Hi, we need a robot vacuum that can also mop, for people buying their first one. About a dozen retail brands will sell it under their own names, 100,000 a year in all. Each wants its own colour and logo on top, without a new machine every time. It has to sit on the shelf at about 130 dollars, which leaves us 45 dollars at the factory gate.

Think of flats with hard floors, thin rugs, short ramps and rounded door sills up to 12 mm. It must get under furniture with a 90 mm gap, and the body can be at most 360 mm across. It should do at least 0.25 m/s, run two hours on a charge and weigh under 2.7 kg. It needs room for 450 ml of dust and 130 ml of water, and mustn't drip when parked. It should notice furniture before it pushes with 5 N, and it mustn't drive down the stairs. Keep it under 65 dB(A) at a metre. People empty and fill it without tools. A repair shop must get the battery out with just a screwdriver. We want three buttons (start, spot clean, go home) and the phone app over Wi-Fi.

We're keeping our present dock and mop plate. The dock gives 19 V and 0.6 A through two contacts 83 mm apart, 40 mm behind the robot's front edge. The mop plate hooks into two slots, 13 mm long fore and aft and 4 mm wide, 110 mm apart and 111 mm behind the middle of the body. Its cloth lies close under the belly and has to be wetted from above.

## Design

**Decisions**

1. **What the floor asks.** The robot is planned at 2.4 kg, so about 25 N with water and dust. On a rug (drag assumed at 0.2 of the weight) and a 10° ramp it needs 5 + 4.3 = 9.3 N of pull. For the 12 mm sill, everything ahead of the nose's bevel except the side brushes stays 15 mm up or higher. The belly lies 10 mm up.

2. **No turret.** A laser turret maps better, but it adds a motor, optics and a faster processor, which 45 dollars won't carry. At about 20 mm tall it would also bring this 78 mm stack to 98 mm, against a 90 mm gap. A gyroscope and wheel encoders steer straight lanes instead. Their heading drifts, and I accept that.

3. **A round body that turns on the spot.** The body is 321 mm across. The wheels stand 8 mm behind its centre, 210 mm apart, so it turns within a 169 mm radius. A caster carries the front. The battery's weight lies about 75 mm ahead of the axle and keeps weight on the caster. The order from the front is caster, battery, suction inlet, bin, fan.

4. **The gearbox is the suspension.** A 12 mm sill under a 10 mm belly would lift fixed wheels off the floor. Each gear case therefore swings on a 4 mm steel pin, 55 mm ahead of the axle, and lets the wheel drop 21 mm. A tension spring pulls 0.4 N/mm × 19.3 mm ≈ 7.7 N at a 38.5 mm lever, which gives 5.4 N at the tyre. With the wheel pushed in, a rib in the carrier takes the weight. Near full drop the arm trips a lift switch.

5. **Wheel drive.**
   - Brushed motors serve the cost aim. Three stages, 10:50, 13:51 and 12:42, give 68.7:1. That makes 5,600 rpm into 82 rpm, or 0.28 m/s on 66 mm tyres.
   - The motors are wound to reach 5,600 rpm on 9 V, because the battery runs down to about that. Wound for 12 V, they would then drive at no more than 0.28 × 9 / 12 = 0.21 m/s. On a fuller battery the controller holds them to 5,600 rpm. The same torque takes 12 / 9 of the current, so the limit is 0.93 A instead of 0.7 A.
   - Rated torque is 0.22 N m, so 6.7 N a wheel and 13.3 N in all, against the 9.3 N needed.
   - At the 0.6 N m current limit the last mesh carries 600 / 16.8 = 36 N. Tooth stress is 36 / (4.5 × 0.8 × 0.3) ≈ 33 MPa, which nylon bears briefly, as it yields at about 45 MPa when moist.
   - The 6 mm axle runs in two bronze bushes. With 12 N on the wheel, the nearer one sees about 20 N, or 0.8 MPa. At the current limit the last gear puts 36 × 11.5 / 7 ≈ 59 N, or 2.5 MPa, on the other.

6. **Suction without a roller.** A driven roller cleans rugs better but needs another geared motor and bearings, so cost rules it out. A silicone lip behind the inlet, clamped by a winged stainless scraper, gathers the dirt. The riser narrows to between 670 and 780 mm². At a planned 5.5 l/s the air rises at 7 to 8 m/s, to carry grit. The fan's 55 mm impeller turns at 18,000 rpm. Its tip speed of 52 m/s should give about 1.8 kPa, an estimate still to be tested. The fan motor is brushless, because carbon brushes wear quickly at that speed.

7. **Corners.** Two side brushes reach about 40 mm past the bumper and sweep inward. Two 10:56 stages give 160 rpm and 0.025 N m. Three tufts dragging an estimated 0.1 N each at 70 mm need 0.021 N m. Brush and wheel motors share one brass pinion.

8. **Water under the dust.** A tank beside the bin would take its floor area, so a flat tank lies underneath and stays out for dry cleaning. A pump would meter the water but costs a motor and wiring. Two felt wicks do it instead, though the shut-off they still need takes back part of that saving. The tank is airtight apart from a valve that lets air in at 6 mbar. On a level floor the water's head is about 17 mm, or 1.7 mbar, so water should leave only when the cloth draws it.

9. **Touch and stairs.** The bumper floats on four posts, and two sprung paddles push it out. The springs' share of a head-on push is about 1.5 N at rest and 2 N at the full 3.5 mm. Flags on the paddles work light gates. Three floor sensors sit at 145 mm radius. The front one sees an edge 37 mm before the trailing caster roller gets there, so stopping from 0.28 m/s takes 1.1 m/s² plus the reaction time.

10. **Battery and wiring.**
    - With everything at its rating, the fan draws 13 W, the wheel and brush motors about 11 W at an assumed 60% efficiency, and the electronics about 1 W: 25 W in all.
    - Six 18650 cells take about 46 × 50 mm even when nested, and the bay is 41.6 mm long and about 45 mm high. Three 21700 cells in a triangle fit and give 11.1 V × 4.4 Ah = 49 Wh.
    - The main board lies over the caster and the front of the battery bay, with the looms' sockets round its edge. Looms have slack at the bumper and the wheel arms. Those to fan and speaker run beside the bin's bay.

11. **One machine, many brands.** The top disc is two separate mouldings, a fixed front panel and a lid. A brand changes those two and nothing else.

**Making it, at 100,000 a year**

- Shells, bumper, bin, tank, cases and ducts: injection-moulded ABS. At an assumed 40 s a shot, one cavity makes a year's chassis in about 1,100 hours. Walls are mostly 1.4 to 3 mm, with draft, and bosses take thread-forming screws.
- Gears: moulded acetal running against nylon. Pinions: brass, turned and hobbed, pressed on knurled shafts.
- Tyres: TPE moulded over the hubs. Brush hubs: polypropylene moulded over the bristles.
- Scraper and charging pads: stamped. Gaskets, sponge and felt: die-cut.
- Bought: motors, battery pack, switches, light gates, speaker, bushes, pins, screws, valve, wicks and filter media.

**Assembly and service**

1. Fit pads, floor sensors, speaker, lift switches and caster to the chassis.
2. Add inlet, lip and scraper, then brush drives and wheel modules.
3. Set the fan on its three rubber grommets.
4. Fit gates and paddles, screw the main board down, and plug in the chassis' looms.
5. Hang the bumper on its posts and plug in its looms. The upper shell then holds it down.
6. Put in tank and bin, plug in the buttons, and close the top with eight screws from below.
7. Fit the battery and its door with four screws.

The owner lifts the lid, then the bin, then the tank. The brushes pull off. The battery comes out through its door.

**Check against the brief**

- 90 mm gap: met, 78 mm. Body within 360 mm: met, 321 mm. The soft bristles reach further.
- Under 2.7 kg: not shown yet. The plan is 2.4 kg dry and about 2.55 kg with water; the parts' weights must be summed.
- Speed: met at 0.28 m/s with 9 V at the motors, but not shown on a low battery. When the battery is down to about 9 V, driver and wiring take an estimated 0.5 V of that, which leaves 0.28 × 8.5 / 9 = 0.26 m/s. If the measured loss reaches 1 V, the run must end at a higher voltage.
- Rugs and ramps: to be tested. Rated pull is enough if the tyres grip.
- Dust: met as volume, about 540 ml outside the filter. How full the bin can get before suction drops is to be tested, as its inlet lies below the top and 450 ml lying level would cover it. If it drops too early, the inlet must move up. Water: met, about 148 ml.
- Two hours: missed with everything at its rating, 49 / 25 = 1.96 h. Hard floors should draw less, which is to be tested; for rugs the controller must slow the fan or the pack needs more capacity.
- 12 mm sills: to be tested. The nose clears them, but the brush hubs hang 2.5 mm above the floor, the caster's fork 7.5 mm, and its roller has only a 12 mm radius. If they catch, hubs and fork must sit higher and the roller must be larger.
- Touch below 5 N: to be tested. The springs take 2 N head-on; friction and flank knocks add to that. If the total reaches 5 N, the paddles need softer springs.
- Stairs: to be tested going forward. Nothing looks down behind, so it may reverse only over floor it has just crossed. That rule isn't programmed yet; without it, the rear needs a floor sensor too.
- No drips: not met yet, and to be tested once changed. Air warming in a part-full tank can push some water out, so the tank comes out before docking. Nobody does that when the robot goes home by itself, so before release the wicks need a shut-off that closes by itself whenever the robot parks. What moves it, where it fits and what it costs are still to be worked out. The model still lacks this shut-off.
- Wetting the cloth: to be tested. The wicks end 2 mm below the belly.
- 65 dB(A): to be tested. Grommets and a balanced impeller serve it.
- Dock contacts and mop slots: met, at the given positions. At 0.74 A a full charge takes at least six hours.
- Emptying and filling without tools, battery by screwdriver, three buttons, own colour on top: met. Each brand's logo still has to be printed on the lid. The Wi-Fi module isn't drawn on the main board yet. The phone app is not part of this design, so who writes it has to be asked of the buyer.
- 45 dollars: not costed; parts, moulds and labour have to be priced. Served by the gyroscope, no roller, brushed drive motors, wicks and the shared pinion.
- Known risk: about 7.5 N of pull at one wheel (estimate) can jack the body up until the lift switch trips. Rated pull stays below that; the 18 N peak does not, so before release the current limit or the arm's pivot must come down.

design.py (build123d, millimetres) builds the pieces and their assembly, and ends with product, the parts list, where each made piece names the folder of its shop programs. Its other words: bodies: what moves as one, the first standing still; joins: how the copies of a body hold; joints: a tree, each at 0 in the pose drawn; stops: copies that meet at the end of a range; couples: gears, screws, belts and cables; followers: pushed along until they touch; rolls: how it runs on the floor; springs: their two ends; cables: drawn only; order: each copy with the way it comes from, and how far; show: about six seconds of the product at work; along: threaded on before the wire is fixed; limbs: a latch, tab or flap that bends as part of its piece; yearly: how many are made in a year; spec: the ratings, loads, sizes and flows of such a product; drives: what moves each axis. Part 1 of 4:

FILE: design.py
"""Robot vacuum and mop cleaner, without its accessories: mop plate, dock and remote.
The bumper points to -x; copies 1 are on the left (-y), copies 2 on the right."""
import math
from functools import cache

from build123d import *


# ---------------------------------------------------------------- body
HEIGHT = 78
BODY_R, BUMPER_R, NOSE_R, DISC_R = 159.5, 160.5, 149, 141  # rear wall, bumper, wall behind the bumper, top disc
WALL, PAN_WALL, INNER_WALL, RIB = 2.5, 3, 1.8, 1.4  # housings, the chassis' floor, inner mouldings, ribs
DRAFT = 0.6
BELLY, SPLIT, DECK, TOP = 10, 18, 72, 76  # heights of the underside, the shells' joint, the deck and the top disc
FLOOR, CEILING, DISC_UNDER, DISC_EDGE = BELLY + PAN_WALL, DECK - WALL, TOP - WALL, 72.9
SHOULDER, RIM_TOP, RIM_R, GROOVE_R = 71.5, 76.5, 150.5, 145.5
BELLY_R, BEVEL_R, BELLY_ROUND = 138, 143, 29  # where the underside starts to rise at the rear and at the front
GAP_X, GAP, GAP_SLANT = 3.5, 8.3, 0.48  # the rear wall's ends, and the slanted gap to the bumper
SEAM_X, SEAM, DISH_LOW = -59.5, 0.6, TOP - 1.2
VENT_Z, VENT_HOLE, VENT_PITCH, VENT_ROW, VENT_COUNT, VENT_ROWS, VENT_SINK = 44, 4, 9.5, 4.25, 18, 3, 0.5
VENT_TIP, VENT_CORNER, VENT_HALF = 86.5, 69.5, 16.5
NOTCH_X, NOTCH_D, NOTCH_FRONT, NOTCH_FLOOR = 138.5, 20, 136, 66.5  # a fingertip gets under the lid's edge
SKIRT_BEVEL = (0.6, 1.6)  # at the rear wall's lower edge
SIDES = (-1, 1)

# ---------------------------------------------------------------- screws
PILOT, CLEAR, BOSS = 2.3, 3.2, 6.5  # for 2.9 mm thread-forming screws
SMALL_PILOT, SMALL_CLEAR, SMALL_BOSS = 1.7, 2.5, 5.2  # for 2.2 mm thread-forming screws
CASE_SCREWS = [(-107, 62), (7.5, 145), (66, 84), (126, 60)]
CASE_WELL, TOWER_TOP, TOWER_CAP = 7.6, 60.5, 2

# ---------------------------------------------------------------- underside
DOOR_X, DOOR_HALF, DOOR_DEEP, DOOR_WALL = (-101, -49.7), 56, 4, 2
DOOR_SCREWS = [(-93, 45), (-57, 45)]
DOOR_SEAT = BELLY + 2.3
BATTERY_X, BATTERY_HALF, BATTERY_ROOF = (-91.3, DOOR_X[1]), 41.2, 57.5
CELL_D, PACK_LENGTH, PACK_PAD = 21.7, 79.6, 3  # over the sleeve of 21700 cells of 21.4 at most, with their protection board
PACK_X = sum(BATTERY_X) / 2
PACK_SOCKET, PACK_SOCKET_HOLE = (-85, -12), (7.6, 17)  # the battery's socket hangs through the bay's roof
PAD_AT, PAD_SIZE, PAD_CORNER, PAD_SHEET, PAD_TAB, PAD_BEND, PAD_FOLD = (-120.5, 41.5), (21, 27), 2.5, 0.38, 5, 0.4, 2.5
INLET_X, INLET_HALF, INLET_TOP, INLET_MOUTH = -48.4, 37.5, 59, (38, 54, 29)  # mouth: from, to, half width
INLET_SCREW, INLET_SEAT, INLET_WALL, INLET_ROUND, INLET_LOW = (-6, 41), BELLY + 0.8, 2, 7.5, BELLY - 0.4
THROAT, THROAT_Z = 7, 23  # the riser narrows by so much to 750 mm2, where 5.5 l/s are fast enough to lift grit
SCRAPER_X, SCRAPER_HALF, SCRAPER_WING, SCRAPER_WIDE, SCRAPER_SHEET = -18.3, 40, 31, 11.5, 0.76
LIP, LIP_SET, LIP_COLLAR, BLADE, BLADE_LOW = 1, 0.8, 4.4, 1.2, 0.6  # the lip is squeezed into a recess, round collars that the screws clamp on
WING = math.sqrt(0.5)  # the wings stand at 45 degrees
SCRAPER_SCREWS = [(SCRAPER_X, 0), (SCRAPER_X, 32), (SCRAPER_X - 18 * WING, SCRAPER_HALF + 18 * WING)]
MOP_SLOT_AT, MOP_SLOT = (111, 55), (13, 4)
WICK_AT, WICK_HOLE = (5.5, 63), 7.1
SPEAKER_AT, SPEAKER_D, SOUND_R, SOUND_HOLE = (68, -108), 20, 5.2, 1.7
SPRUE_AT, SPRUE_RING = (18, 0), (10, 7, 0.5)
BULKHEAD, BULKHEAD_TOP = [(58.5, 77.7), CASE_SCREWS[2], (119.5, 84.5)], 58  # shuts the fan's room off from the body
TALL_RIBS = [[(49, 124), (74, 124), (85, 113), (85, 72), (100, 72)], [(85, 104), (100, 104), (100, 62), CASE_SCREWS[3], BULKHEAD[2]]]
LOW_RIBS = [[(86, 24), (148, 24)], [(100, 0), (100, 62)], [(145, 0), (145, 24)], [(100, 72), (122.5, 72)]]
TALL_RIB_TOP, LOW_RIB_TOP = 52, 19
BIN_RESTS = [[(-22.5, 21), (-15.5, 21)], [(80, 44), (84.5, 44)]]  # ribs under the bin, ahead of the tank and behind it
CLIFF_R, CLIFF_ANGLES, CLIFF_SIZE, CLIFF_SEAT, CLIFF_SCREW, CLIFF_FLANGE = 145, (-58, 0, 58), (9, 27), 21.5, 16.7, 1.1
LENS_WALL, CLIFF_EYES, CLIFF_TUNNEL, CLIFF_DIVIDER = 1.2, 8, 4.1, 2  # lamp and receiver look down two black tunnels
THRESHOLD = 15  # all that lies ahead of the nose's bevel is this high or higher
CASTER_X, CASTER_WELL, CASTER_ROOF, CASTER_BOSS = -115.5, 46, 33, (32.1, 54)
FORK_R, FORK_LOW, FORK_TOP, TRAIL, ROLLER_R, ROLLER_WIDE, ROLLER_PIN = 21.5, 7.5, 26.6, 8, 12, 19.4, 3
JAW_HALF, JAW_END, JAW_ROOT, JAW_SLIT = 2.6, 12.6, 14, 1.2  # the two springy jaws round each end of the roller's pin
STEM_D, STEM_LOW, STEM_TOP, STEM_POINT, STEM_HEAD = 4, 24.8, 56.5, 0.4, (7, 1.5)  # runs greased in a long bore, so that the trail outweighs its friction
STEM_GROOVE, CLIP, CASTER_THRUST = (3.2, 54.3, 54.95), (7, 0.6), 7  # groove for DIN 6799 3.2; the face that bears the weight

# ---------------------------------------------------------------- bumper
BUMPER_LOW, STRIP_LOW, STRIP_R, STRIP_TOP, BUMPER_SHOULDER, BUMPER_LIP_R = 21, 16, 152.5, 18.2, 73, 149.5
BUMPER_TRAVEL, BUMPER_WALL = 3.5, 3
STRIP_SCREW_R, STRIP_SCREW_ANGLES, STRIP_BOSS_TOP = 156.8, (-82.5, -46, -15, 15, 46, 82.5), 30.5
GUIDES, GUIDE_D, TONGUE, TONGUE_HALF = [(-115, 84), (-24, 144.5)], 4, 2, 6.3
SIDE_TRAVEL, SIDE_PLAY = (1.6, 1.5), 0.5  # back and across under a knock on the flank, which trips the near gate first; and across at rest
REST_ANGLES, REST_LOW = (-60, -30, 0, 30, 60), 62  # ribs that meet the body at full travel
WINDOW_ANGLES, WINDOW_Z, WINDOW_SIZE, WINDOW_SINK, WINDOW_BEVELS = (-68, 0, 68), 50, (55, 13.4), 1, (25, 5)
WINDOW_BACK, WINDOW_SEAT, WINDOW_SCREW, WINDOW_FLANGE = 155.9, 150.8, 15, 3
WINDOW_PILOT = 1.9  # for 2.2 mm thread-forming screws in polycarbonate
PADDLE_AT, PADDLE_Z, PADDLE_TIP_R, PADDLE_ANGLE, FLAG_X = (-127, 36), 31.5, 3, 24, 23
SPIGOT_D, PADDLE_HUB, PADDLE_ARM = 5.8, 8, 4
RETURN_Y, RETURN_X, RETURN_D, RETURN_WIRE, RETURN_COILS, RETURN_FREE = 51, (-131, -117), 5, 0.35, 7, 19
GATE_AT, GATE_Z, GATE_EAR = (PADDLE_AT[0] + FLAG_X, PADDLE_AT[1] - 4), 18, 11

# ---------------------------------------------------------------- wheel modules; arm points are (x, z), depths run outboard from the gear case
AXLE, TYRE_R, TYRE_WIDE, TRACK = (8, 33), 33, 20, 210
TREAD_BLOCKS, TREAD_DEEP, HUB_R = 14, 2, 28.5
CASE_Y, CASE_WALL, CASE_FLOOR, CASE_DEEP, CASE_OVERALL = 116, 2, 1.8, 13.4, 14.8
WELL_X, WELL_Y, WELL_STEP, WELL_FRONT = (-38, 44), (92.6, 133.6), 30.5, -32
PIVOT, PIVOT_D, PIVOT_BORE, DROP = (-47, 26), 4, 3.94, 22
MOTOR_AT, MOTOR_D, MOTOR_LONG, MOTOR_SCREWS, SHAFT_D = (-42, 44), 24.4, 30.8, 17, 2  # 370 motor face
WHEEL_STAGES = [(0.5, 10, 50), (0.6, 13, 51), (0.8, 12, 42)]  # module, pinion, wheel
SHIFT, BACKLASH, PRESSURE_ANGLE = 0.3, 0.2, 20  # backlash as a share of the module
SECOND_ANGLE, GEAR_PIN, PIN_SEAT, PIN_LONG, PIN_CAP = 160, 2, 1.97, 14, 1  # the gears' pins are shut in at both ends
PIN_DEPTH, IDLER_PIN_Z = 0.4, 24.4
LOW_PLANE, HIGH_PLANE = (2.6, 7.1), (7.6, 12.1)
AXLE_D, AXLE_FLAT, AXLE_ENDS, AXLE_JOURNAL = 6, 2.2, (-17.5, 9.5), (-8.8, 2.6)  # two flats at each end
BUSH_D, BUSH_LONG, BUSH_GRIP, BUSH_AT = 9, 4, 2.5, (-8.6, -1.6)
SPRING_POST, SPRING_BAR, BAR_D, SPRING_Y = (-45, 64.5), 40, 3, 123
SPRING_D, SPRING_WIRE, SPRING_COILS, SPRING_FREE = 6.5, 0.8, 55, 62  # 7.8 N pushed in, 3 N at the lift switch: the rated pull can't jack the robot up so far
CASE_EARS, EAR_R, POST_D = [SPRING_POST, (-11.5, 19.8), (24.3, 47.5)], 3, 4.6
CURB_TOP, CARRIER_WALL, CARRIER_TOP, CARRIER_NOSE, CARRIER_FRONT, RAIL_LOW = 20, 2, 69.2, -52, -22, 59.3
CARRIER_SCREWS = [(51, 100), (24, 140.5), (-7, 140.5)]
TAIL, TAIL_R, LIFT_AT, LIFT_Z = 9.7, 2, (-53.4, 107), 14.4  # at full drop the tail presses the switch 1.4, and it trips at 0.8
LIFT_SIZE, LIFT_POST, LIFT_POST_AT, LIFT_PLUNGER, LIFT_STROKE, LIFT_TERMINALS = (6.5, 13.3, 5.3), (2.2, 1.5), (-5, 4.15), (1.7, 2.2, 3), 2.1, 4.1  # D2HW face
KNURL, KNURL_TEETH, KNURL_LONG = 0.04, 12, 4.4  # straight knurl on the motors' shafts
PINION_LONG, PINION_BORE, LEAD_IN = 5, 1.984, 0.3  # drilled 5/64 in, and pressed on until the ram meets the shaft's end; an anvil bears on its tail
MOTOR_PILOT, MOTOR_SEAT, MOTOR_REACH = 6.4, 6.45, {3: 2, 2: 1.5}  # the motors' boss and its hole; how far M3 and M2 screws may enter a can
PIN_PLAY, JOURNAL_PLAY = 0.1, 0.15  # of the gears on their pins, and of the brush's shaft

# ---------------------------------------------------------------- side brushes
BRUSH_AT, DISH_R, DISH_DEEP = (-84, 97), 30, 1.5
BRUSH_HUB_D, BRUSH_ARM, BRUSH_REACH, BRUSH_Z, BRUSH_LOW, BRUSH_TOP = 22, 24, 74, 8.2, 4, 10.3
BRUSH_TURN, BRUSH_ARMS = (198, 185), (0, 120, 240)
TUFT_ROOT, TUFT_SECTION, STRANDS = 14, (4.8, 2.8), 6
RAKE, ARM_HIGH, CAP_D, CAP_LOW = 14, 5, 19, 2.5  # arms and bristles point down; free, the tips would stand 7.5 under the floor
BRUSH_STAGE, BRUSH_CLOSER = (0.5, 10, 56), 0.05  # twice; the idler's pin stands closer by the play that the teeth take up
BRUSH_FLOOR, BRUSH_LID, BRUSH_MOTOR_Z, BRUSH_EAR = 26, 37, 39, 17.5
BRUSH_LOW_PLANE, BRUSH_HIGH_PLANE = (28.1, 32.1), (32.6, 36.2)
BRUSH_JOURNAL, BRUSH_SLEEVE, BRUSH_POST, BRUSH_POST_LOW = 6.6, 10, 4, 6.4
POST_SLOT, POST_BARB, POST_BARB_Z = 2, 0.25, 7.1  # the brush clicks onto its slotted post
FELT = (16, BRUSH_JOURNAL + 0.2, 1)  # outside, bore, thickness
FLAT_MOTOR_LONG, FLAT_MOTOR_SCREWS = 12.5, 16  # 300 motor face

# ---------------------------------------------------------------- bin, tank and fan
BIN_X, BIN_HALF, BIN_TAPER, BIN_LOW, BIN_RIM, BIN_WALL = (-25, 84), 86, 2, 27.2, 67.4, 2.4
BIN_FRONT_CORNER, BIN_REAR_CORNER = (10, 14), (38, 32)
TANK_CORNERS, TANK_REAR, TANK_PLAY = [(-13, 35), (-1, 35), (-1, 47)], 78, 0.6  # its front passes the inlet's screws
TANK_TOP, TANK_WALL, TANK_FLOOR = BIN_LOW - 0.4, 1.6, 1.4
WICK_D, WICK_LONG, WICK_PROUD, NOZZLE_D, NOZZLE_PROUD = 4, 10, 2, (6.4, 5.2), 0.5  # both stand below the belly; the nozzle is a cone
GRIP_AT, GRIP_SIZE, GRIP_DEEP = (30, 10), (22, 14), 8  # two finger wells
FILLER_AT, FILLER_BORE, FILLER_DEEP, PLUG_FLANGE, PLUG_TAB, TETHER, TETHER_PEG = (30, -32), 14, 5, (18, 1.5), 22, 22, 4  # the tab overhangs a finger well
VALVE_AT, VALVE_D, VALVE_FLANGE = (37.5, -50), 3, (4.5, 0.6)
PLUG_ROOM = (19, 42, -58.5, -8)  # the bin's floor is raised over plug and valve
BIN_COVER, LUG_HALF, LUG_CATCH = 1.6, 14, 0.7  # a thumb bends the bin's lugs off the cover's tongues
HANDLE_Z, HANDLE_BAR, HANDLE_REACH, HANDLE_EYE, HANDLE_BORE, HANDLE_PIN_LONG = 71.2, 4, 36, 4.4, 1.95, 8
FLAP_PEGS, FLAP_PEG_Z, FLAP_ROOT, FLAP_PEG, FLAP_HEAD, FLAP_SHEET = (-22, 0, 22), 60.5, 57, 3, (4.2, 0.6), 0.8
FILTER_X, FILTER_HALF, FILTER_WALL, FILTER_LEAN, PLEATS = 64, 42, 2.8, 0.5, 16  # the filter leans on its drafted guides
FILTER_TAB, FILTER_KEY = (30, 12, 2), 2  # a finger hooks under the tab; the key is on one side only
OUTLET = (51.5, 62.5, 29)  # from, to, half width
# The gaskets are soft skinned polyurethane foam, 4 kPa at a quarter's squeeze: each presses with 2 to 3 N, and the bin lifts out with under 7 N.
GASKET, GASKET_SET, GASKET_WIDE = 3, 2.25, 3  # free and squeezed thickness
FAN_X, FAN_Z, FAN_MOTOR_D, FAN_MOTOR_LONG = 123.2, 31.5, 36, 17.5
IMPELLER_D, IMPELLER_Z, IMPELLER_PLATE, BLADE_HIGH, BLADES, EYE_D = 55, 4.9, 1.2, 6, 7, 24  # heights from the scroll's underside
BLADE_PEG, BALANCE_RIM, FAN_SHAFT = 1.4, (2, 1), 10.5  # pegs centre the shroud; the rim is trimmed to balance
SCROLL_R, SCROLL_STEP, SCROLL_HIGH, SCROLL_MOUTH, SCROLL_PLATE, DUCT_TOP = 31, 2, 14.1, 24, 2, 66.5
SCROLL_SCREWS, FAN_MOUNTS = [(19.4, 27.7), (-9.2, 34.3), (5, -39)], [(-25, 43), (15, 42), (-8, -46)]
GROMMET_D, GROMMET_WAIST, GROMMET_FLANGE = 11, 8, 2

# ---------------------------------------------------------------- top
BEZEL_D, MAIN_BUTTON_D, SIDE_BUTTON, SIDE_BUTTON_END, SIDE_BUTTON_TOP, BUTTON_DISH = 46, 38, 15, 54.5, 77.5, 21
BUTTON_TRAVEL, BUTTON_PLAY, BUTTON_FLANGE, BEZEL_TONGUE, KEYS = 0.3, 0.3, 1.2, 41.4, (-39, 0, 39)
KEY_BOARD_Z, KEY_BOARD_SCREW, KEY_HIGH = 64, (12.3, 26), 2.5
HINGE, HINGE_Y, HINGE_PIN, HINGE_WIDE, NECK_R, LID_OPEN = (-75, 70), 75, 3, 14, (17.5, 21.5), 96.5
HINGE_SCREWS, HINGE_FOOT, HINGE_PIN_LONG, LID_STOP_Z = (-50, -37), (64.5, 68.5), 24, 73
CATCH_X, CATCH_THICK, CATCH_HALF, CATCH_LOW, CATCH_BARB, CATCH_BEND = 130, 1, 5, 60, 0.8, 5.5
PANEL_SCREWS, PANEL_CUP = [(-64, HINGE_Y - 12.5), (-64, HINGE_Y + 12.5), (-135, 13)], 67.8  # a pair beside each of the lid's stops

# ---------------------------------------------------------------- boards
BOARD, THIN_BOARD = 1.6, 1
MAIN_BOARD_X, MAIN_BOARD_HALF, MAIN_BOARD_NOSE, MAIN_BOARD_FLANK = (-130, -79.5), 84, 40, -106
MAIN_BOARD_SCREWS, TOWER_HOLE = [(-126, 13), (-85, 26)], 8
KEY_BOARD, INFRARED_BOARD, CLIFF_BOARD = (21, 92), (38, 14), (CLIFF_SIZE[0], 39.5)
DIVIDER_X, DIVIDER = -5.6, (3, 13, 6)  # black foam between an infrared board's lamp and its receivers
SOCKETS = {  # side-entry JST headers on top of the main board: the edge that each looks out of, its side, and how far along
    "front infrared": ("nose", 1, 0), "pads": ("nose", -1, 22.5), "front cliff": ("nose", 1, 22.5),
    "fan": ("end", -1, -87.5), "speaker": ("end", -1, -98.7), "keys": ("rear", 1, 10.5),
    **{f"{hand} {name}": (edge, side, along) for hand, side in (("left", -1), ("right", 1))
       for name, edge, along in (("gate", "nose", 33), ("cliff", "flank", 7), ("infrared", "flank", 18.5), ("brush", "flank", 41), ("wheel", "rear", 50.5))},
}
CLIFF_SOCKET_Y, INFRARED_SOCKET_Y, SOCKET_HIGH, PLUG_Z = 8.5, -2, 6, TOWER_TOP + BOARD + 2.4  # where the looms plug in


# ================================================================ geometry
def paired(*spots):
    """The spots on the left and on the right."""
    return [(x, side * y) for x, y in spots for side in (SIDES if y else (1,))]


def polar(r, angle, centre=(0, 0)):
    return centre[0] + r * math.cos(math.radians(angle)), centre[1] + r * math.sin(math.radians(angle))


def bearing(a, b):
    return math.degrees(math.atan2(b[1] - a[1], b[0] - a[0]))


def ahead(r, angle):
    """A point in plan, at an angle from straight ahead."""
    return polar(r, 180 - angle)


def facing(angle, z):
    """A plane on the robot's axis whose normal looks outward at that angle from straight ahead."""
    return Plane((0, 0, z), x_dir=(*polar(1, 270 - angle), 0), z_dir=(*ahead(1, angle), 0))


def centres(stage):
    return stage[0] * (stage[1] + stage[2]) / 2


def swung(point):
    """Where a point of the wheel arm lies at full drop."""
    return polar(math.dist(PIVOT, point), bearing(PIVOT, point) - DROP, PIVOT)


def bin_inset(z):
    return (BIN_RIM - z) * math.tan(math.radians(BIN_TAPER))


def bin_face(end, out=0):
    """The bin's leaning front (0) or rear (1) wall as a plane that looks outward; its y is near the height."""
    way = SIDES[end]
    lean = math.radians(BIN_TAPER)
    return Plane((BIN_X[end] - way * (bin_inset(0) - out), 0, 0), x_dir=(0, way, 0), z_dir=(way * math.cos(lean), 0, -math.sin(lean)))


SECOND_AT = polar(centres(WHEEL_STAGES[2]), SECOND_ANGLE, AXLE)
SPAN = math.dist(MOTOR_AT, SECOND_AT)
KNEE = math.degrees(math.acos((centres(WHEEL_STAGES[0]) ** 2 + SPAN**2 - centres(WHEEL_STAGES[1]) ** 2) / (2 * centres(WHEEL_STAGES[0]) * SPAN)))
FIRST_BEARING = bearing(MOTOR_AT, SECOND_AT) - KNEE
FIRST_AT = polar(centres(WHEEL_STAGES[0]), FIRST_BEARING, MOTOR_AT)
LOBES = [(MOTOR_AT, 12.2), (FIRST_AT, 13.3), (SECOND_AT, 16.2), (AXLE, 18)]  # inside radii of the gear case
MOTOR_HOLES = [polar(MOTOR_SCREWS / 2, FIRST_BEARING + turn, MOTOR_AT) for turn in (90, -90)]
DROP_STOP = swung(SPRING_POST)[0] + EAR_R + 1
WHEEL_DEPTH = TRACK / 2 - CASE_Y
WHEEL_MOTOR_GRIP, BRUSH_MOTOR_GRIP = 4 - MOTOR_REACH[3], 4 - MOTOR_REACH[2]  # under the heads of screws 4 long
WHEEL_PINION_END, BRUSH_PINION_END = LOW_PLANE[0] - 0.25 + PINION_LONG, BRUSH_HIGH_PLANE[0] - 0.2
FAN_POST_TOP, PADDLE_POST_TOP = FAN_Z + SCROLL_PLATE + GROMMET_FLANGE - 0.4, PADDLE_Z + PADDLE_HUB / 2 + 0.3
SPRING_SLOT = SPRING_D / 2 + 1.3
SHROUD_Z = IMPELLER_Z + IMPELLER_PLATE + BLADE_HIGH
IMPELLER_LOW, IMPELLER_TOP, HOLDER_TOP = IMPELLER_Z - BALANCE_RIM[1], SHROUD_Z + IMPELLER_PLATE, CLIFF_FLANGE - 0.1
IDLER_X = centres(BRUSH_STAGE) - BRUSH_CLOSER
BRUSH_EARS = paired((IDLER_X / 2, BRUSH_EAR))
PADDLE_TIP = ahead(BUMPER_R - BUMPER_WALL - 0.1 - PADDLE_TIP_R, PADDLE_ANGLE)
INLET_REAR = BIN_X[0] + bin_inset(FLOOR) - GASKET_SET
DUCT_Z = SCROLL_HIGH + SCROLL_PLATE
DUCT_FRONT = BIN_X[1] - bin_inset(FAN_Z + DUCT_Z) + GASKET_SET - FAN_X
DUCT_HALF = OUTLET[2] + 6
KEY_BOARD_SCREWS = paired(*[(side * KEY_BOARD_SCREW[0], KEY_BOARD_SCREW[1]) for side in SIDES])
KEY_TOP = KEY_BOARD_Z + BOARD + KEY_HIGH
FLANGE_TOP = CEILING - BUTTON_PLAY
BUMPER_FLOAT = [(0, SIDE_PLAY), SIDE_TRAVEL, (BUMPER_TRAVEL, 0), (SIDE_TRAVEL[0], -SIDE_TRAVEL[1]), (0, -SIDE_PLAY)]  # the corners of all that it can move
TANK_SEAM = TANK_TOP - TANK_FLOOR
HANDLE_X = [x - way * (BIN_WALL + 0.2) for x, way in zip(BIN_X, SIDES)]
FILTER_HIGH = BIN_RIM - BIN_LOW - BIN_WALL - 0.2
FILTER = Location((FILTER_X, 0, BIN_LOW + BIN_WALL), (0, -FILTER_LEAN, 0)) * Plane.YZ.location * Pos(0, FILTER_HIGH / 2)
FILTER_DEEP = BIN_X[1] - BIN_WALL - bin_inset(FILTER.position.Z) - GASKET_SET - FILTER.position.X
FILTER_RIM = Plane.XY.offset(FILTER_DEEP).rotated((BIN_TAPER + FILTER_LEAN, 0, 0))  # parallel to the bin's rear wall


def brush_place(side, z=0):
    """A brush drive's frame: its x points to the robot's centre line."""
    return Location((BRUSH_AT[0], side * BRUSH_AT[1], z), (0, 0, -90 * side))


def socket_mouth(name):
    """The middle of a socket's mouth on the main board's edge, and the direction in which it looks."""
    edge, side, along = SOCKETS[name]
    nose, flank = (MAIN_BOARD_X[0], MAIN_BOARD_NOSE), (MAIN_BOARD_FLANK, MAIN_BOARD_HALF)
    (x, y), angle = {"nose": ((MAIN_BOARD_X[0], along), 180), "flank": (polar(along, bearing(nose, flank), nose), bearing(nose, flank) + 90),
        "end": ((along, MAIN_BOARD_HALF), 90), "rear": ((MAIN_BOARD_X[1], along), 0)}[edge]
    return (x, side * y), side * angle


def raked(r):
    """The height of a brush arm's centre line."""
    return BRUSH_Z - (r - BRUSH_HUB_D / 2) * math.tan(math.radians(RAKE))


def cliff_place(angle, z=0):
    return Location((*ahead(CLIFF_R, angle), z), (0, 0, -angle))


# ================================================================ sketches
def discs(d, *spots):
    with BuildSketch() as sketch:
        with Locations(*(spots or [(0, 0)])):
            Circle(d / 2)
    return sketch.sketch


def ring(d, bore, *spots):
    return discs(d, *spots) - discs(bore, *spots)


def rect(x0, x1, y0, y1, r=0):
    with BuildSketch() as sketch:
        with Locations(((x0 + x1) / 2, (y0 + y1) / 2)):
            RectangleRounded(abs(x1 - x0), abs(y1 - y0), r) if r else Rectangle(abs(x1 - x0), abs(y1 - y0))
    return sketch.sketch


def plate(length, width, r=0, at=(0, 0)):
    return rect(at[0] - length / 2, at[0] + length / 2, at[1] - width / 2, at[1] + width / 2, r)


def poly(*corners, r=0):
    """A polygon; a corner's third number, or r, rounds it."""
    with BuildSketch() as sketch:
        Polygon(*[corner[:2] for corner in corners], align=None)
        for x, y, *own in corners:
            if radius := (own or [r])[0]:
                fillet(sketch.vertices().sort_by_distance((x, y, 0))[0], radius)
    return sketch.sketch


def symmetric(*corners, r=0):
    """A polygon from its corners on the +y side."""
    return poly(*corners, *[(x, -y, *own) for x, y, *own in reversed(corners) if y], r=r)


def arcs(*points):
    """A closed outline; a point's third number is the radius of the arc that leads to it."""
    with BuildSketch() as sketch:
        with BuildLine():
            for a, b in zip(points, points[1:] + points[:1]):
                RadiusArc(a[:2], b[:2], b[2]) if len(b) > 2 else Line(a[:2], b)
        make_face()
    return sketch.sketch


def bar(a, b, wide):
    with BuildSketch() as sketch:
        with Locations(((a[0] + b[0]) / 2, (a[1] + b[1]) / 2)):
            SlotCenterToCenter(math.dist(a, b), wide, rotation=bearing(a, b))
    return sketch.sketch


def oblong(length, wide):
    return bar(((wide - length) / 2, 0), ((length - wide) / 2, 0), wide)


def grown(outline, by):
    with BuildSketch() as sketch:
        add(outline)
        offset(amount=by, kind=Kind.INTERSECTION)
    return sketch.sketch


def both(outline):
    """The outline and its mirror image on the other side."""
    return [outline, outline.mirror(Plane.XZ)]


def flatted(d, flat):
    return discs(d) & rect(-flat, flat, -d, d)


def teeth(stage, wheel):
    """Involute teeth of a stage's pinion or wheel, with a tooth on +x. The wheel gives the backlash."""
    module, count, shift = stage[0], stage[1 + wheel], -SHIFT if wheel else SHIFT
    pressure, pitch = math.radians(PRESSURE_ANGLE), module * count / 2
    base, tip, root = pitch * math.cos(pressure), pitch + module * (1 + shift), pitch - module * (1.25 - shift)
    thick = (math.pi / 2 + 2 * shift * math.tan(pressure) - wheel * BACKLASH) / count + math.tan(pressure) - pressure

    def flank(r, way, turn=0):
        angle = math.acos(min(base / r, 1))
        return polar(r, turn + way * math.degrees(thick - math.tan(angle) + angle))

    radii, step = (root, (max(base, root) + tip) / 2 - 0.2 * module, tip), 360 / count
    with BuildLine() as tooth:
        ThreePointArc(*[flank(r, -1) for r in radii])
        Line(flank(tip, -1), flank(tip, 1))
        ThreePointArc(*[flank(r, 1) for r in reversed(radii)])
        Line(flank(root, 1), flank(root, -1, step))
    return Face(Wire([edge.rotate(Axis.Z, k * step) for k in range(count) for edge in tooth.edges()]))


# ================================================================ features
def prism(outlines, z0, z1, taper=DRAFT, on=Plane.XY):
    """Outlines at z0, extruded to z1 and drafted so that they shrink on the way."""
    base, solids = on.offset(z0), []
    for outline in outlines if isinstance(outlines, list) else [outlines]:
        for face in outline.faces():
            with BuildPart() as tool:
                extrude(base * face, z1 - z0, dir=on.z_dir)
                if taper:
                    draft([f for f in tool.faces() if abs(f.normal_at().dot(on.z_dir)) < 0.01], base, taper * math.copysign(1, z1 - z0))
            solids.append(tool.solid())
    return solids


def lathe(profile, *spots):
    """A profile in (r, z), revolved about z at each spot."""
    with BuildPart() as tool:
        revolve(Plane.XZ * profile, Axis.Z)
    return [tool.solid().translate((*spot, 0)) for spot in spots or [(0, 0)]]


def pad(outlines, z0, z1, taper=DRAFT, on=Plane.XY):
    add(prism(outlines, z0, z1, taper, on))


def pocket(outlines, z0, z1, taper=DRAFT, on=Plane.XY):
    add(prism(outlines, z0, z1, taper, on), mode=Mode.SUBTRACT)


def holes(d, spots, z0, z1, on=Plane.XY):
    """Short holes, on straight core pins."""
    pocket(discs(d, *spots), z0, z1, 0, on)


def core_pins(d, spots, mouth, floor):
    """Deep pilot holes are drafted from their mouth."""
    return prism(discs(d + 0.1, *spots), mouth, floor)


def pilots(d, spots, mouth, floor):
    add(core_pins(d, spots, mouth, floor), mode=Mode.SUBTRACT)


def turn(profile, *spots, mode=Mode.ADD):
    add(lathe(profile, *spots), mode=mode)


def trim(solids):
    add(solids, mode=Mode.INTERSECT)


def front_half(shift=0):
    """Plan of all that lies ahead of the slanted gaps."""
    inner, outer = 135, 170
    return symmetric((-180, outer), *[(GAP_X + shift + (y - BODY_R) * GAP_SLANT, y) for y in (outer, inner)])


def nose_cut(profile, shift, z0, z1, taper):
    """The front half of a revolved profile, which turns the round body down to the wall behind the bumper."""
    with BuildPart() as tool:
        turn(profile)
        trim(prism(front_half(shift), z0, z1, taper))
    return tool.part


# ================================================================ chassis
@cache
def pan_skin():
    edge = BODY_R - WALL - 0.2
    with BuildPart() as skin:
        turn(arcs((0, BELLY), (BELLY_R, BELLY), (edge, SPLIT - 1, -BELLY_ROUND), (edge, SPLIT), (0, SPLIT)))
        add(nose_cut(poly((BEVEL_R - 1, BELLY - 1), (NOSE_R, SPLIT - 2.5), (NOSE_R, SPLIT + 1), (165, SPLIT + 1), (165, BELLY - 1)),
            0, SPLIT + 2, BELLY - 2, -1), mode=Mode.SUBTRACT)
    return skin.part


@cache
def pan_room():
    edge = BODY_R - 2 * WALL - 0.5
    with BuildPart() as room:
        turn(arcs((0, FLOOR), (BELLY_R, FLOOR), (edge, SPLIT, PAN_WALL - BELLY_ROUND), (0, SPLIT)))
        add(nose_cut(poly((BEVEL_R - 1.8, FLOOR - 0.4), (NOSE_R - WALL, SPLIT - 1), (NOSE_R - WALL, SPLIT + 1), (165, SPLIT + 1), (165, FLOOR - 0.4)), WALL,
            SPLIT + 2, BELLY - 2, 1), mode=Mode.SUBTRACT)
    return room.part


def bin_outline(by=0):
    (x0, x1), (fx, fy), (rx, ry) = BIN_X, BIN_FRONT_CORNER, BIN_REAR_CORNER
    outline = symmetric((x0, BIN_HALF - fy), (x0 + fx, BIN_HALF), (x1 - rx, BIN_HALF), (x1, BIN_HALF - ry), r=8)
    return grown(outline, by) if by else outline


def carrier_outline(by=0):
    return rect(CARRIER_NOSE - 10 * (not by), WELL_X[1] + by, WELL_Y[0] - by, WELL_Y[1] + by)


def cliff_outlines(by):
    return [cliff_place(angle) * plate(CLIFF_SIZE[0] + 2 * by, CLIFF_SIZE[1] + 2 * by, 2 + by) for angle in CLIFF_ANGLES]


def ribs(runs, wide):
    """Ribs along runs of points, on both sides."""
    return [rib for points in runs for a, b in zip(points, points[1:]) for rib in both(bar(a, b, wide))]


def battery_room():
    return prism(rect(*BATTERY_X, -BATTERY_HALF, BATTERY_HALF, 1.5), BELLY, BATTERY_ROOF)[0]


def make_chassis():
    root, caster = FLOOR - 0.4, (CASTER_X, 0)
    towers, door_screws, guides, paddles = paired(*CASE_SCREWS), paired(*DOOR_SCREWS), paired(*GUIDES), paired(PADDLE_AT)
    cliff_screws = [tuple((cliff_place(angle) * Pos(0, side * CLIFF_SCREW)).position)[:2] for angle in CLIFF_ANGLES for side in SIDES]
    brush_posts = [tuple((brush_place(side) * Pos(*ear)).position)[:2] for side in SIDES for ear in BRUSH_EARS]
    fan_posts, gate_posts = [(FAN_X + x, y) for x, y in FAN_MOUNTS], paired((GATE_AT[0], GATE_AT[1] + GATE_EAR))
    front_posts, rear_posts = paired(MAIN_BOARD_SCREWS[0]), paired(MAIN_BOARD_SCREWS[1])
    fan_seat, paddle_seat = FAN_Z - GROMMET_FLANGE, PADDLE_Z - PADDLE_HUB / 2
    with BuildPart() as pan:
        add(pan_skin())
        add(pan_room(), mode=Mode.SUBTRACT)
        turn(poly((0, root), (DISH_R + 1, root), (DISH_R - 9, FLOOR + DISH_DEEP), (0, FLOOR + DISH_DEEP)), *paired(BRUSH_AT))
        trim(pan_skin())
        pad(ring(2 * (BODY_R - WALL - 0.3), 2 * (BODY_R - 2 * WALL + 0.2)) - front_half(5), SPLIT, SPLIT + 2.5, 0)  # lip that centres the upper shell
        turn(poly((0, BELLY), (DISH_R, BELLY), (DISH_R - 10, BELLY + DISH_DEEP), (0, BELLY + DISH_DEEP)), *paired(BRUSH_AT), mode=Mode.SUBTRACT)
        pocket(symmetric(*scraper_corners(BLADE + 0.1, 0.15)) - discs(LIP_COLLAR, *paired(*SCRAPER_SCREWS)), BELLY, BELLY + LIP_SET, 0)
        # wheel wells, mop slots, wick holes, sound holes
        (x0, x1), (y0, y1) = WELL_X, WELL_Y
        pocket(both(poly((x0, y0), (x1, y0), (x1, CASE_Y + 1), (WELL_STEP, CASE_Y + 1), (WELL_STEP, y1), (WELL_FRONT, y1), (WELL_FRONT, CASE_Y),
            (x0, CASE_Y - 0.5), r=2)), BELLY - 1, FLOOR, 0)
        pocket(both(rect(x0 - 2, WELL_FRONT + 4, CASE_Y - 2, y1 - 2)), FLOOR + 1, FLOOR - 0.8, 0)  # room for the arm at full drop
        pocket(both(plate(*MOP_SLOT, 0.8, MOP_SLOT_AT)), BELLY - 1, FLOOR, 0)
        holes(WICK_HOLE, paired(WICK_AT), BELLY - 1, FLOOR)
        pocket(ring(*SPRUE_RING[:2], SPRUE_AT), BELLY, BELLY + SPRUE_RING[2], 0)  # round the sprue's scar
        holes(SOUND_HOLE, [SPEAKER_AT, *[polar(SOUND_R, 180 + 72 * k, SPEAKER_AT) for k in range(5)]], BELLY - 1, FLOOR)
        holes(CLEAR, paired(INLET_SCREW), BELLY - 1, FLOOR)
        holes(BOSS + 0.5, paired(INLET_SCREW), BELLY - 1, INLET_SEAT)
        # the brush dishes' holes and slots, the charging pads' recesses and slots
        holes(BRUSH_SLEEVE + 0.2, paired(BRUSH_AT), BELLY, FLOOR + DISH_DEEP)
        pocket([f for a in (0, 240) for f in both(Pos(*BRUSH_AT) * Rot(0, 0, a) * plate(1.2, 5, at=(18, 0)))], BELLY, FLOOR + DISH_DEEP, 0)
        pocket(both(plate(PAD_SIZE[0] + 0.6, PAD_SIZE[1] + 0.6, PAD_CORNER + 0.3, PAD_AT)), BELLY - 1, BELLY + PAD_SHEET, 0)
        pocket([f for side in SIDES for f in both(plate(1.3, PAD_TAB + 0.4, at=(PAD_AT[0] + side * (PAD_SIZE[0] / 2 + 0.75), PAD_AT[1])))], BELLY - 1, FLOOR, 0)
    with BuildPart() as walls:  # the bin's bay, the screw towers, the wheel wells' curbs and the ribs between them
        pad(bin_outline(2.8) - bin_outline(), root, CEILING - 0.1)
        pocket(rect(BIN_X[0] - 5, BIN_X[0] + 3, -INLET_SCREW[1] - 5, INLET_SCREW[1] + 5), root - 1, CEILING, -DRAFT)
        pocket(rect(BIN_X[1] - 3, BIN_X[1] + 5, -DUCT_HALF - 1, DUCT_HALF + 1), FAN_Z + SCROLL_HIGH - 0.6, CEILING, -DRAFT)
        pad(discs(CASE_WELL + 4, *towers), root - 1, TOWER_TOP)
        pad(both(carrier_outline(CARRIER_WALL) - carrier_outline()), root, CURB_TOP)
        pad([discs(BOSS, *paired(*CARRIER_SCREWS)), *ribs([(at, (at[0] - 6, at[1]) if at[0] > WELL_X[1] else (at[0], WELL_Y[1] + 1.5))
            for at in CARRIER_SCREWS], 2)], root, CURB_TOP)
        pilots(PILOT, paired(*CARRIER_SCREWS), CURB_TOP, FLOOR - 0.5)
        pad(ribs([BULKHEAD], 2.8), root, BULKHEAD_TOP)
        pad(ribs(TALL_RIBS, 2.4), root, TALL_RIB_TOP)
        pad(ribs(LOW_RIBS, 1.8), root, LOW_RIB_TOP)
        pad(ribs(BIN_RESTS, 1.8), root, BIN_LOW - 0.2)
        pad(discs(BOSS + 1, *fan_posts), root, fan_seat)
        pad(discs(SPIGOT_D, *fan_posts), fan_seat, FAN_POST_TOP)
        pilots(PILOT, fan_posts, FAN_POST_TOP, FLOOR + 2)
        pad([*cliff_outlines(1.5), discs(SMALL_BOSS, *cliff_screws)], root, CLIFF_SEAT)
        for y, way in zip(WELL_Y, SIDES):  # upstands that shut the pivot pins in
            pad(both(rect(PIVOT[0] - 3, PIVOT[0] + 3, y + way, y + way * (CARRIER_WALL + 2))), root, CURB_TOP - 0.3)
            pad(both(rect(PIVOT[0] - 2.8, PIVOT[0] + 2.8, y + way * (CARRIER_WALL + 0.2), y + way * (CARRIER_WALL + 1.8))), CURB_TOP - 0.3, PIVOT[1] + 1.5)
        pad(discs(GUIDE_D + 0.6, *guides), root, STRIP_TOP - 0.2)
        pad(discs(GUIDE_D, *guides), STRIP_TOP - 0.2, STRIP_TOP + TONGUE + 0.1, 0)
        add(prism(discs(2 * BODY_R + 10), 0, SPLIT - 2, 0)[0] - pan_skin().translate((0, 0, 1)), mode=Mode.SUBTRACT)
    with BuildPart() as bays:  # the humps over battery and caster, with the main board's posts
        pad(rect(BATTERY_X[0] - INNER_WALL, INLET_X - 0.1, -BATTERY_HALF - INNER_WALL, BATTERY_HALF + INNER_WALL, 3), root, BATTERY_ROOF + INNER_WALL)
        pad(rect(DOOR_X[0] - 2.2, INLET_X - 0.1, -DOOR_HALF - 2.2, DOOR_HALF + 2.2, 4.5), root, BELLY + DOOR_DEEP + DOOR_WALL)
        pad(discs(CASTER_WELL + 2 * INNER_WALL, caster), root, CASTER_ROOF + 2.2)
        pad(discs(STEM_D + 5, caster), CASTER_ROOF, CASTER_BOSS[1])
        pad(plate(RIB + 0.2, 26, at=caster), CASTER_ROOF + 1, CASTER_BOSS[1] - 12)
        pad(discs(BOSS + 1, *front_posts), CASTER_ROOF + 1, TOWER_TOP)
        pad(discs(BOSS, *rear_posts), BATTERY_ROOF, TOWER_TOP)
        pad(discs(BOSS, *door_screws), root, DOOR_SEAT + 11.5)
        pocket(plate(*PACK_SOCKET_HOLE, 1, PACK_SOCKET), BATTERY_ROOF, TOWER_TOP, 0)
    with BuildPart() as posts:  # seats of brush drives, paddles, springs, switches, scraper and speaker
        pad(discs(BOSS, *brush_posts), root + DISH_DEEP / 2, BRUSH_FLOOR)
        pilots(PILOT, brush_posts, BRUSH_FLOOR, FLOOR + DISH_DEEP)
        pad(discs(BOSS + 1, *paddles), root, paddle_seat - 0.1)
        pad(discs(SPIGOT_D, *paddles), paddle_seat - 0.1, PADDLE_POST_TOP)
        pilots(PILOT, paddles, PADDLE_POST_TOP, FLOOR + 1)
        pad(both(rect(RETURN_X[1], RETURN_X[1] + 2, RETURN_Y - 4.4, RETURN_Y + 4.4)), root, PADDLE_Z + 3.5, 0.5)
        pad([f for side in SIDES for f in both(plate(5, 1.7, at=(RETURN_X[1] - 1.6, RETURN_Y + side * 3.5)))], root, PADDLE_Z + 2.5, 0.5)
        pad([discs(SMALL_BOSS, *gate_posts), *both(plate(12, 2, at=GATE_AT)), *both(plate(1.6, GATE_EAR, at=(GATE_AT[0], GATE_AT[1] + GATE_EAR / 2)))], root, GATE_Z)
        pad(discs(SMALL_BOSS, *paired(*SCRAPER_SCREWS)), root, BELLY + 7.5)
        pad(ribs([(SCRAPER_SCREWS[2], (BIN_X[0] - 1.8, SCRAPER_SCREWS[2][1]))], 2), root, BELLY + 6)
        pad(both(Pos(*LIFT_AT) * rect(-LIFT_SIZE[0] - 1, 0, -LIFT_SIZE[1] / 2, LIFT_SIZE[1] / 2, 1)), root, LIFT_Z)
        pad(ring(SPEAKER_D + 3.4, SPEAKER_D + 0.3, SPEAKER_AT), root, FLOOR + 4)
        pad(ring(SPEAKER_D + 1, SPEAKER_D - 3, SPEAKER_AT), root, FLOOR + 1, 0)
    with BuildPart() as battery_bay:  # what opens to the underside: the battery's bay with its door's recess
        pad(rect(DOOR_X[0] - 0.2, DOOR_X[1], -DOOR_HALF - 0.2, DOOR_HALF + 0.2, 3), BELLY, BELLY + DOOR_DEEP)
        add(battery_room())
        pocket(discs(BOSS - 0.5, *rear_posts), BATTERY_ROOF, TOWER_TOP - 9.5)
        add(core_pins(PILOT, door_screws, BELLY + DOOR_DEEP, DOOR_SEAT + 10.3))
        pad(discs(CASTER_WELL, caster), BELLY, CASTER_ROOF)  # the caster's well and its bearing
        pocket(discs(CASTER_THRUST, caster), CASTER_ROOF, CASTER_BOSS[0], 0)
        pad(discs(STEM_D + 0.55, caster), *CASTER_BOSS, 0.5)
        pad(discs(4, *front_posts), CASTER_ROOF, TOWER_TOP - 10.5)
    with BuildPart() as wells:  # screw wells, inlet, cliff sensors' pockets and pilot holes
        pad(discs(CASE_WELL, *towers), BELLY, TOWER_TOP - TOWER_CAP)
        pad(discs(CLEAR, *towers), TOWER_TOP - TOWER_CAP, TOWER_TOP, 0)
        pad(rect(INLET_X - 0.1, INLET_REAR + 0.1, -INLET_HALF - 0.1, INLET_HALF + 0.1, 2.5), BELLY - 1, FLOOR, 0)
        pad(cliff_outlines(0.2), CLIFF_SEAT, BELLY - 1)
        add(core_pins(PILOT, front_posts + rear_posts, TOWER_TOP, TOWER_TOP - 8.7))
        add(core_pins(SMALL_PILOT, cliff_screws, CLIFF_SEAT, CLIFF_SEAT - 5))
        add(core_pins(SMALL_PILOT, gate_posts, GATE_Z, FLOOR - 0.5))
        add(core_pins(SMALL_PILOT, paired(*SCRAPER_SCREWS), BELLY, BELLY + 6.4))
        pad([f for at in paired(LIFT_POST_AT) for f in both(Pos(*LIFT_AT) * discs(LIFT_POST[0] + 0.15, at))], LIFT_Z, LIFT_Z - LIFT_POST[1] - 0.3, 0)
    with BuildPart() as part:
        add([pan.part, walls.part, bays.part, posts.part])
        add([battery_bay.part, wells.part], mode=Mode.SUBTRACT)
    return part.part


def make_battery_door():
    screws, top = paired(*DOOR_SCREWS), BELLY + DOOR_DEEP
    outline = rect(DOOR_X[0], DOOR_X[1] - 0.2, -DOOR_HALF, DOOR_HALF, 3) - discs(CASTER_WELL + 0.2, (CASTER_X, 0))
    with BuildPart() as part:
        pad(outline, BELLY, top, 1)
        pocket(grown(outline, -1.5) - discs(9.6, *screws), top, BELLY + DOOR_WALL, 0)
        holes(6.2, screws, BELLY, DOOR_SEAT)
        holes(CLEAR, screws, BELLY, top)
    return part.part


def make_pack_pad():
    with BuildPart() as part:
        pad(plate(20, PACK_LENGTH - 8, 2), 0, PACK_PAD, 0)
    return part.part

def make_battery():  # three cells stacked in a triangle, their axes along y, under one sleeve
    half, reach = CELL_D / 2, CELL_D * math.sqrt(3) / 4
    with BuildPart() as part:
        for cell in ((reach, half), (-reach, 0), (reach, -half)):
            pad(discs(CELL_D, cell), -PACK_LENGTH / 2, PACK_LENGTH / 2, 0, Plane.XZ)
        pad(poly((reach + 8, half), (reach - 4, half + 7), (-reach - 4, 7), (-reach - 4, -7), (reach - 4, -half - 7), (reach + 8, -half)), -PACK_LENGTH / 2,
            PACK_LENGTH / 2, 0, Plane.XZ)
    return part.part


def charging_pad(folded):
    """The pad with two tabs that rise through the floor; once fitted they are folded down on it."""
    t, r, rise = PAD_SHEET, PAD_BEND, PAN_WALL
    x = PAD_SIZE[0] / 2 + 0.2 + r
    straight = rise - r + math.pi / 2 * (r + t / 2) + PAD_FOLD
    tab = [(x + t, rise + t, r + t), (x - r - PAD_FOLD, rise + t), (x - r - PAD_FOLD, rise), (x, rise, r)] if folded else [(x + t, straight), (x, straight)]
    section = poly((x - 2, 0), (x + t, 0, r + t), *tab, (x, t, r), (x - 2, t))
    with BuildPart() as part:
        pad(plate(*PAD_SIZE, PAD_CORNER), 0, t, 0)
        pad([section, section.mirror(Plane.YZ)], -PAD_TAB / 2, PAD_TAB / 2, 0, Plane.XZ)
    return part.part


def make_charging_pad():
    return charging_pad(True)


def make_cliff_lens():
    deep = CLIFF_SEAT - THRESHOLD
    with BuildPart() as part:
        pad(plate(*CLIFF_SIZE, 2), 0, -deep, 1)
        pad(plate(*CLIFF_BOARD, 3), 0, CLIFF_FLANGE, 0)
        pocket(plate(*[size - 2 * LENS_WALL for size in CLIFF_SIZE], 1), CLIFF_FLANGE, LENS_WALL - deep, 1)
        pocket(plate(CLIFF_SIZE[0] - 2 * LENS_WALL - 0.3, CLIFF_DIVIDER + 0.1), LENS_WALL - deep, -deep, 0)  # the holder's divider parts the window
        holes(SMALL_CLEAR, paired((0, CLIFF_SCREW)), 0, CLIFF_FLANGE)
    return part.part


def make_cliff_holder():  # opaque, shut in between lens and board; its divider comes through the window
    wide, deep = CLIFF_SIZE[0] - 2 * LENS_WALL - 0.2, CLIFF_SEAT - THRESHOLD
    with BuildPart() as part:
        pad(plate(wide, CLIFF_EYES + wide, 1), HOLDER_TOP, LENS_WALL - deep, 1)
        pad(plate(wide - 0.3, CLIFF_DIVIDER), LENS_WALL - deep, -deep, 0)
        pocket(discs(CLIFF_TUNNEL, *paired((0, CLIFF_EYES / 2))), HOLDER_TOP, LENS_WALL - deep, 1)
        holes(CLIFF_TUNNEL + 0.8, paired((0, CLIFF_EYES / 2)), HOLDER_TOP, HOLDER_TOP - 0.6)  # clears the solder
        pocket(plate(wide - 2, 1.3), HOLDER_TOP, 2 * LENS_WALL - deep, 1)
    return part.part


def scraper_corners(back=0, by=0):
    """The scraper's outline on the +y side, front edge first; back moves its rear edge, and by all its edges."""
    half, mitre = SCRAPER_WIDE / 2 + by, math.tan(math.radians(22.5))
    tip = polar(SCRAPER_WING + by, 135, (SCRAPER_X, SCRAPER_HALF))
    return [(SCRAPER_X - half, SCRAPER_HALF - half * mitre, 2), (*polar(half, 225, tip), 3), (*polar(half + back, 45, tip), 4),
        (SCRAPER_X + half + back, SCRAPER_HALF + (half + back) * mitre, 8 + back)]


def make_scraper():
    with BuildPart() as part:
        pad(symmetric(*scraper_corners()), 0, SCRAPER_SHEET, 0)
        holes(SMALL_CLEAR, paired(*SCRAPER_SCREWS), 0, SCRAPER_SHEET)
    return part.part


def make_scraper_lip():
    top = BELLY + LIP_SET
    with BuildPart() as part:
        pad(symmetric(*scraper_corners(BLADE + 0.1)), top - LIP, top, 0)
        pad((symmetric(*scraper_corners(BLADE + 0.1)) - symmetric(*scraper_corners(0.1))) & rect(SCRAPER_X - 3, 0, -BIN_HALF, BIN_HALF), top - LIP, BLADE_LOW)
        holes(LIP_COLLAR + 0.1, paired(*SCRAPER_SCREWS), top - LIP, top)
    return part.part


def inlet_hood(wall):
    """The duct that turns the air back into the bin: its outside, or with a wall its inside."""
    bend = 17
    with BuildPart() as hood:
        outline = rect(INLET_X + wall, INLET_REAR - wall, wall - INLET_HALF, INLET_HALF - wall, INLET_ROUND if wall else 2.5)
        pad(outline, FLOOR, INLET_TOP - wall, BIN_TAPER)
        pad(outline, FLOOR, INLET_LOW, -BIN_TAPER if wall else DRAFT)
        mouth, rear, knee = INLET_X + wall, INLET_REAR - 5, wall / 3
        front = mouth + THROAT + (INLET_TOP - bend - FLOOR) * math.tan(math.radians(BIN_TAPER))
        pocket(arcs((mouth - 0.7, FLOOR + 1 - knee), (mouth + THROAT + 0.3, THROAT_Z - knee), (front, INLET_TOP - bend), (rear, INLET_TOP - wall, bend - wall), (rear, INLET_TOP + 1),
            (mouth - 0.7, INLET_TOP + 1)), -INLET_HALF, INLET_HALF, 0, Plane.XZ)
    return hood.part


def port(size, by=0):
    return rect(-size[2] - by, size[2] + by, size[0] - by, size[1] + by, 2 + by)


def make_inlet():
    x, y = INLET_SCREW
    with BuildPart() as part:
        add(inlet_hood(0))
        pad([*both(rect(INLET_REAR - 12, INLET_REAR - 3, INLET_HALF - 1.5, y + 3)), *both(rect(INLET_REAR - 5, x, y - 3, y + 3))], FLOOR, FLOOR + INLET_WALL, 0)  # feet
        pad(discs(BOSS, *paired(INLET_SCREW)), FLOOR, INLET_SEAT + 11.4)
        add(inlet_hood(INLET_WALL), mode=Mode.SUBTRACT)
        pilots(PILOT, paired(INLET_SCREW), FLOOR, INLET_SEAT + 10.2)
        pocket(port(INLET_MOUTH), INLET_REAR - 2 * INLET_WALL - 0.5, INLET_REAR, 0, Plane.YZ)
    return part.part


def gasket(size):
    with BuildPart() as part:
        pad(port(size, GASKET_WIDE) - port(size), 0, GASKET, 0)
    return part.part


def make_inlet_gasket():
    return gasket(INLET_MOUTH)


def make_outlet_gasket():
    return gasket(OUTLET)


# ================================================================ caster
def make_caster_fork():
    half, roof, wall, pin_end = ROLLER_WIDE / 2 + 0.4, STEM_LOW, 1.6, 14.3
    slot = rect(TRAIL - ROLLER_R - 0.8, FORK_R + 5, -half, half, 4)  # open to the rear
    with BuildPart() as hollow:
        turn(arcs((0, FORK_LOW + 2), (12.3, FORK_LOW + 2), (FORK_R - 2, FORK_TOP - 4, -16), (FORK_R - 1.9, FORK_TOP), (0, FORK_TOP)))
        trim(prism(rect(-FORK_R - 1, 13.5, -FORK_R - 1, FORK_R + 1), FORK_TOP, FORK_LOW))
        pocket(grown(slot, wall), FORK_LOW, FORK_TOP)
        pocket(plate(2 * (JAW_HALF + JAW_SLIT + 1.3), 2 * FORK_R, at=(TRAIL, 0)), FORK_LOW, JAW_ROOT + wall)
    with BuildPart() as part:
        turn(arcs((0, FORK_LOW), (13, FORK_LOW), (FORK_R, FORK_TOP - 4, -18), (FORK_R + 0.1, FORK_TOP), (0, FORK_TOP)))
        add(hollow.part, mode=Mode.SUBTRACT)
        pad(discs(STEM_D + 5.4), FORK_TOP - 1, CASTER_BOSS[0] - 0.1)
        pocket(slot, FORK_LOW, roof)
        holes(STEM_HEAD[0] + 0.2, [(0, 0)], roof, roof + STEM_HEAD[1])
        holes(STEM_D - 0.08, [(0, 0)], roof, CASTER_BOSS[0])
        throat = ROLLER_PIN / 2 - 0.22  # the roller's pin snaps past it
        pocket(discs(ROLLER_PIN + 0.05, (TRAIL, ROLLER_R)) + poly((TRAIL - throat, ROLLER_R), (TRAIL - throat, ROLLER_R - 1.4), (TRAIL - 2.4, FORK_LOW - 1),
            (TRAIL + 2.4, FORK_LOW - 1), (TRAIL + throat, ROLLER_R - 1.4), (TRAIL + throat, ROLLER_R)), -JAW_END - JAW_SLIT, JAW_END + JAW_SLIT, 0, Plane.XZ)
        pocket(plate(2 * (JAW_HALF + JAW_SLIT), 2 * pin_end, 0.6, (TRAIL, 0)) - both(rect(TRAIL - JAW_HALF, TRAIL + JAW_HALF, half - 1, JAW_END)), FORK_LOW, JAW_ROOT)
    return part.part


def make_caster_roller():
    half, crown = ROLLER_WIDE / 2, 2.3
    with BuildPart() as part:
        turn(arcs((0, -half), (ROLLER_R - crown, -half), (ROLLER_R - crown, half, -(half**2 + crown**2) / (2 * crown)), (0, half)))
        for side in SIDES:
            pocket(ring(2 * (ROLLER_R - crown - 1.2), ROLLER_PIN + 3.6), side * half, side)
            pocket(discs(ROLLER_PIN + 0.2), 0, side * half, -0.55)
    return part.part


def make_caster_stem():
    (head, high), (groove, low, top), r = STEM_HEAD, STEM_GROOVE, STEM_D / 2
    with BuildPart() as part:
        turn(poly((0, STEM_LOW), (head / 2, STEM_LOW, 0.3), (head / 2, STEM_LOW + high), (r, STEM_LOW + high), (r, STEM_TOP - STEM_POINT),
            (r - STEM_POINT, STEM_TOP), (0, STEM_TOP)))
        pocket(ring(STEM_D + 1, groove), low, top, 0)
    return part.part


# ================================================================ upper shell
@cache
def shell_skin():
    with BuildPart() as skin:
        turn(poly((0, SPLIT), (BODY_R - SKIRT_BEVEL[0], SPLIT), (BODY_R, SPLIT + SKIRT_BEVEL[1]), (BODY_R - 0.5, SHOULDER, 1), (RIM_R + 0.5, RIM_TOP, 1.5), (RIM_R - 1.5, RIM_TOP, 1), (GROOVE_R, DECK), (0, DECK)))
        add(nose_cut(poly((NOSE_R, SPLIT - 1), (NOSE_R - 0.5, DECK - 4.5), (GROOVE_R, DECK), (GROOVE_R - 2, HEIGHT), (165, HEIGHT), (165, SPLIT - 1)), 0,
            SPLIT - 2, HEIGHT + 1, -DRAFT), mode=Mode.SUBTRACT)
    return skin.part


@cache
def shell_room():
    with BuildPart() as room:
        turn(poly((0, SPLIT), (BODY_R - WALL, SPLIT), (BODY_R - WALL - 0.5, SHOULDER - 1.3), (RIM_R, RIM_TOP - 2.6), (GROOVE_R + 1.2, CEILING), (0, CEILING)))
        add(nose_cut(poly((NOSE_R - WALL, SPLIT - 1), (NOSE_R - WALL - 0.5, DECK - 5), (GROOVE_R - 0.7, CEILING), (GROOVE_R - 0.7, HEIGHT), (165, HEIGHT),
            (165, SPLIT - 1)), WALL, SPLIT - 2, HEIGHT + 1, -DRAFT), mode=Mode.SUBTRACT)
    return room.part


def sector(first, last, r0=140, r1=152):
    middle = (first + last) / 2
    return poly(ahead(r0, first), ahead(r1, first), ahead(r1 + 2, middle), ahead(r1, last), ahead(r0, last))


def vent_outline(by=0):
    tip, corner, half = VENT_TIP + 1.5 * by, VENT_CORNER + 0.5 * by, VENT_HALF + by
    return poly((tip, VENT_Z), (corner, VENT_Z + half), (-corner, VENT_Z + half), (-tip, VENT_Z), (-corner, VENT_Z - half), (corner, VENT_Z - half), r=2)


def side_button_outline(by=0):
    """Plan of the right side button about the buttons' centre."""
    half, end = SIDE_BUTTON / 2 + by, SIDE_BUTTON_END + by
    return poly((-half, 15), (half, 15), (half, end, 6 + by), (-half, end, 6 + by)) - discs(BEZEL_D + 0.6 - 2 * min(by, 0.2))


def notch_outline(by=0):
    return discs(NOTCH_D + 2 * by, (NOTCH_X, 0)) & rect(NOTCH_FRONT - by, BODY_R, -NOTCH_D, NOTCH_D)


def hinge_slots():
    half = HINGE_WIDE / 2 + 0.3
    return prism(both(rect(HINGE[0] - 4.2, HINGE_SCREWS[1] + 5, HINGE_Y - half, HINGE_Y + half)), HINGE_FOOT[0] - 0.5, DECK + 0.5, -DRAFT)
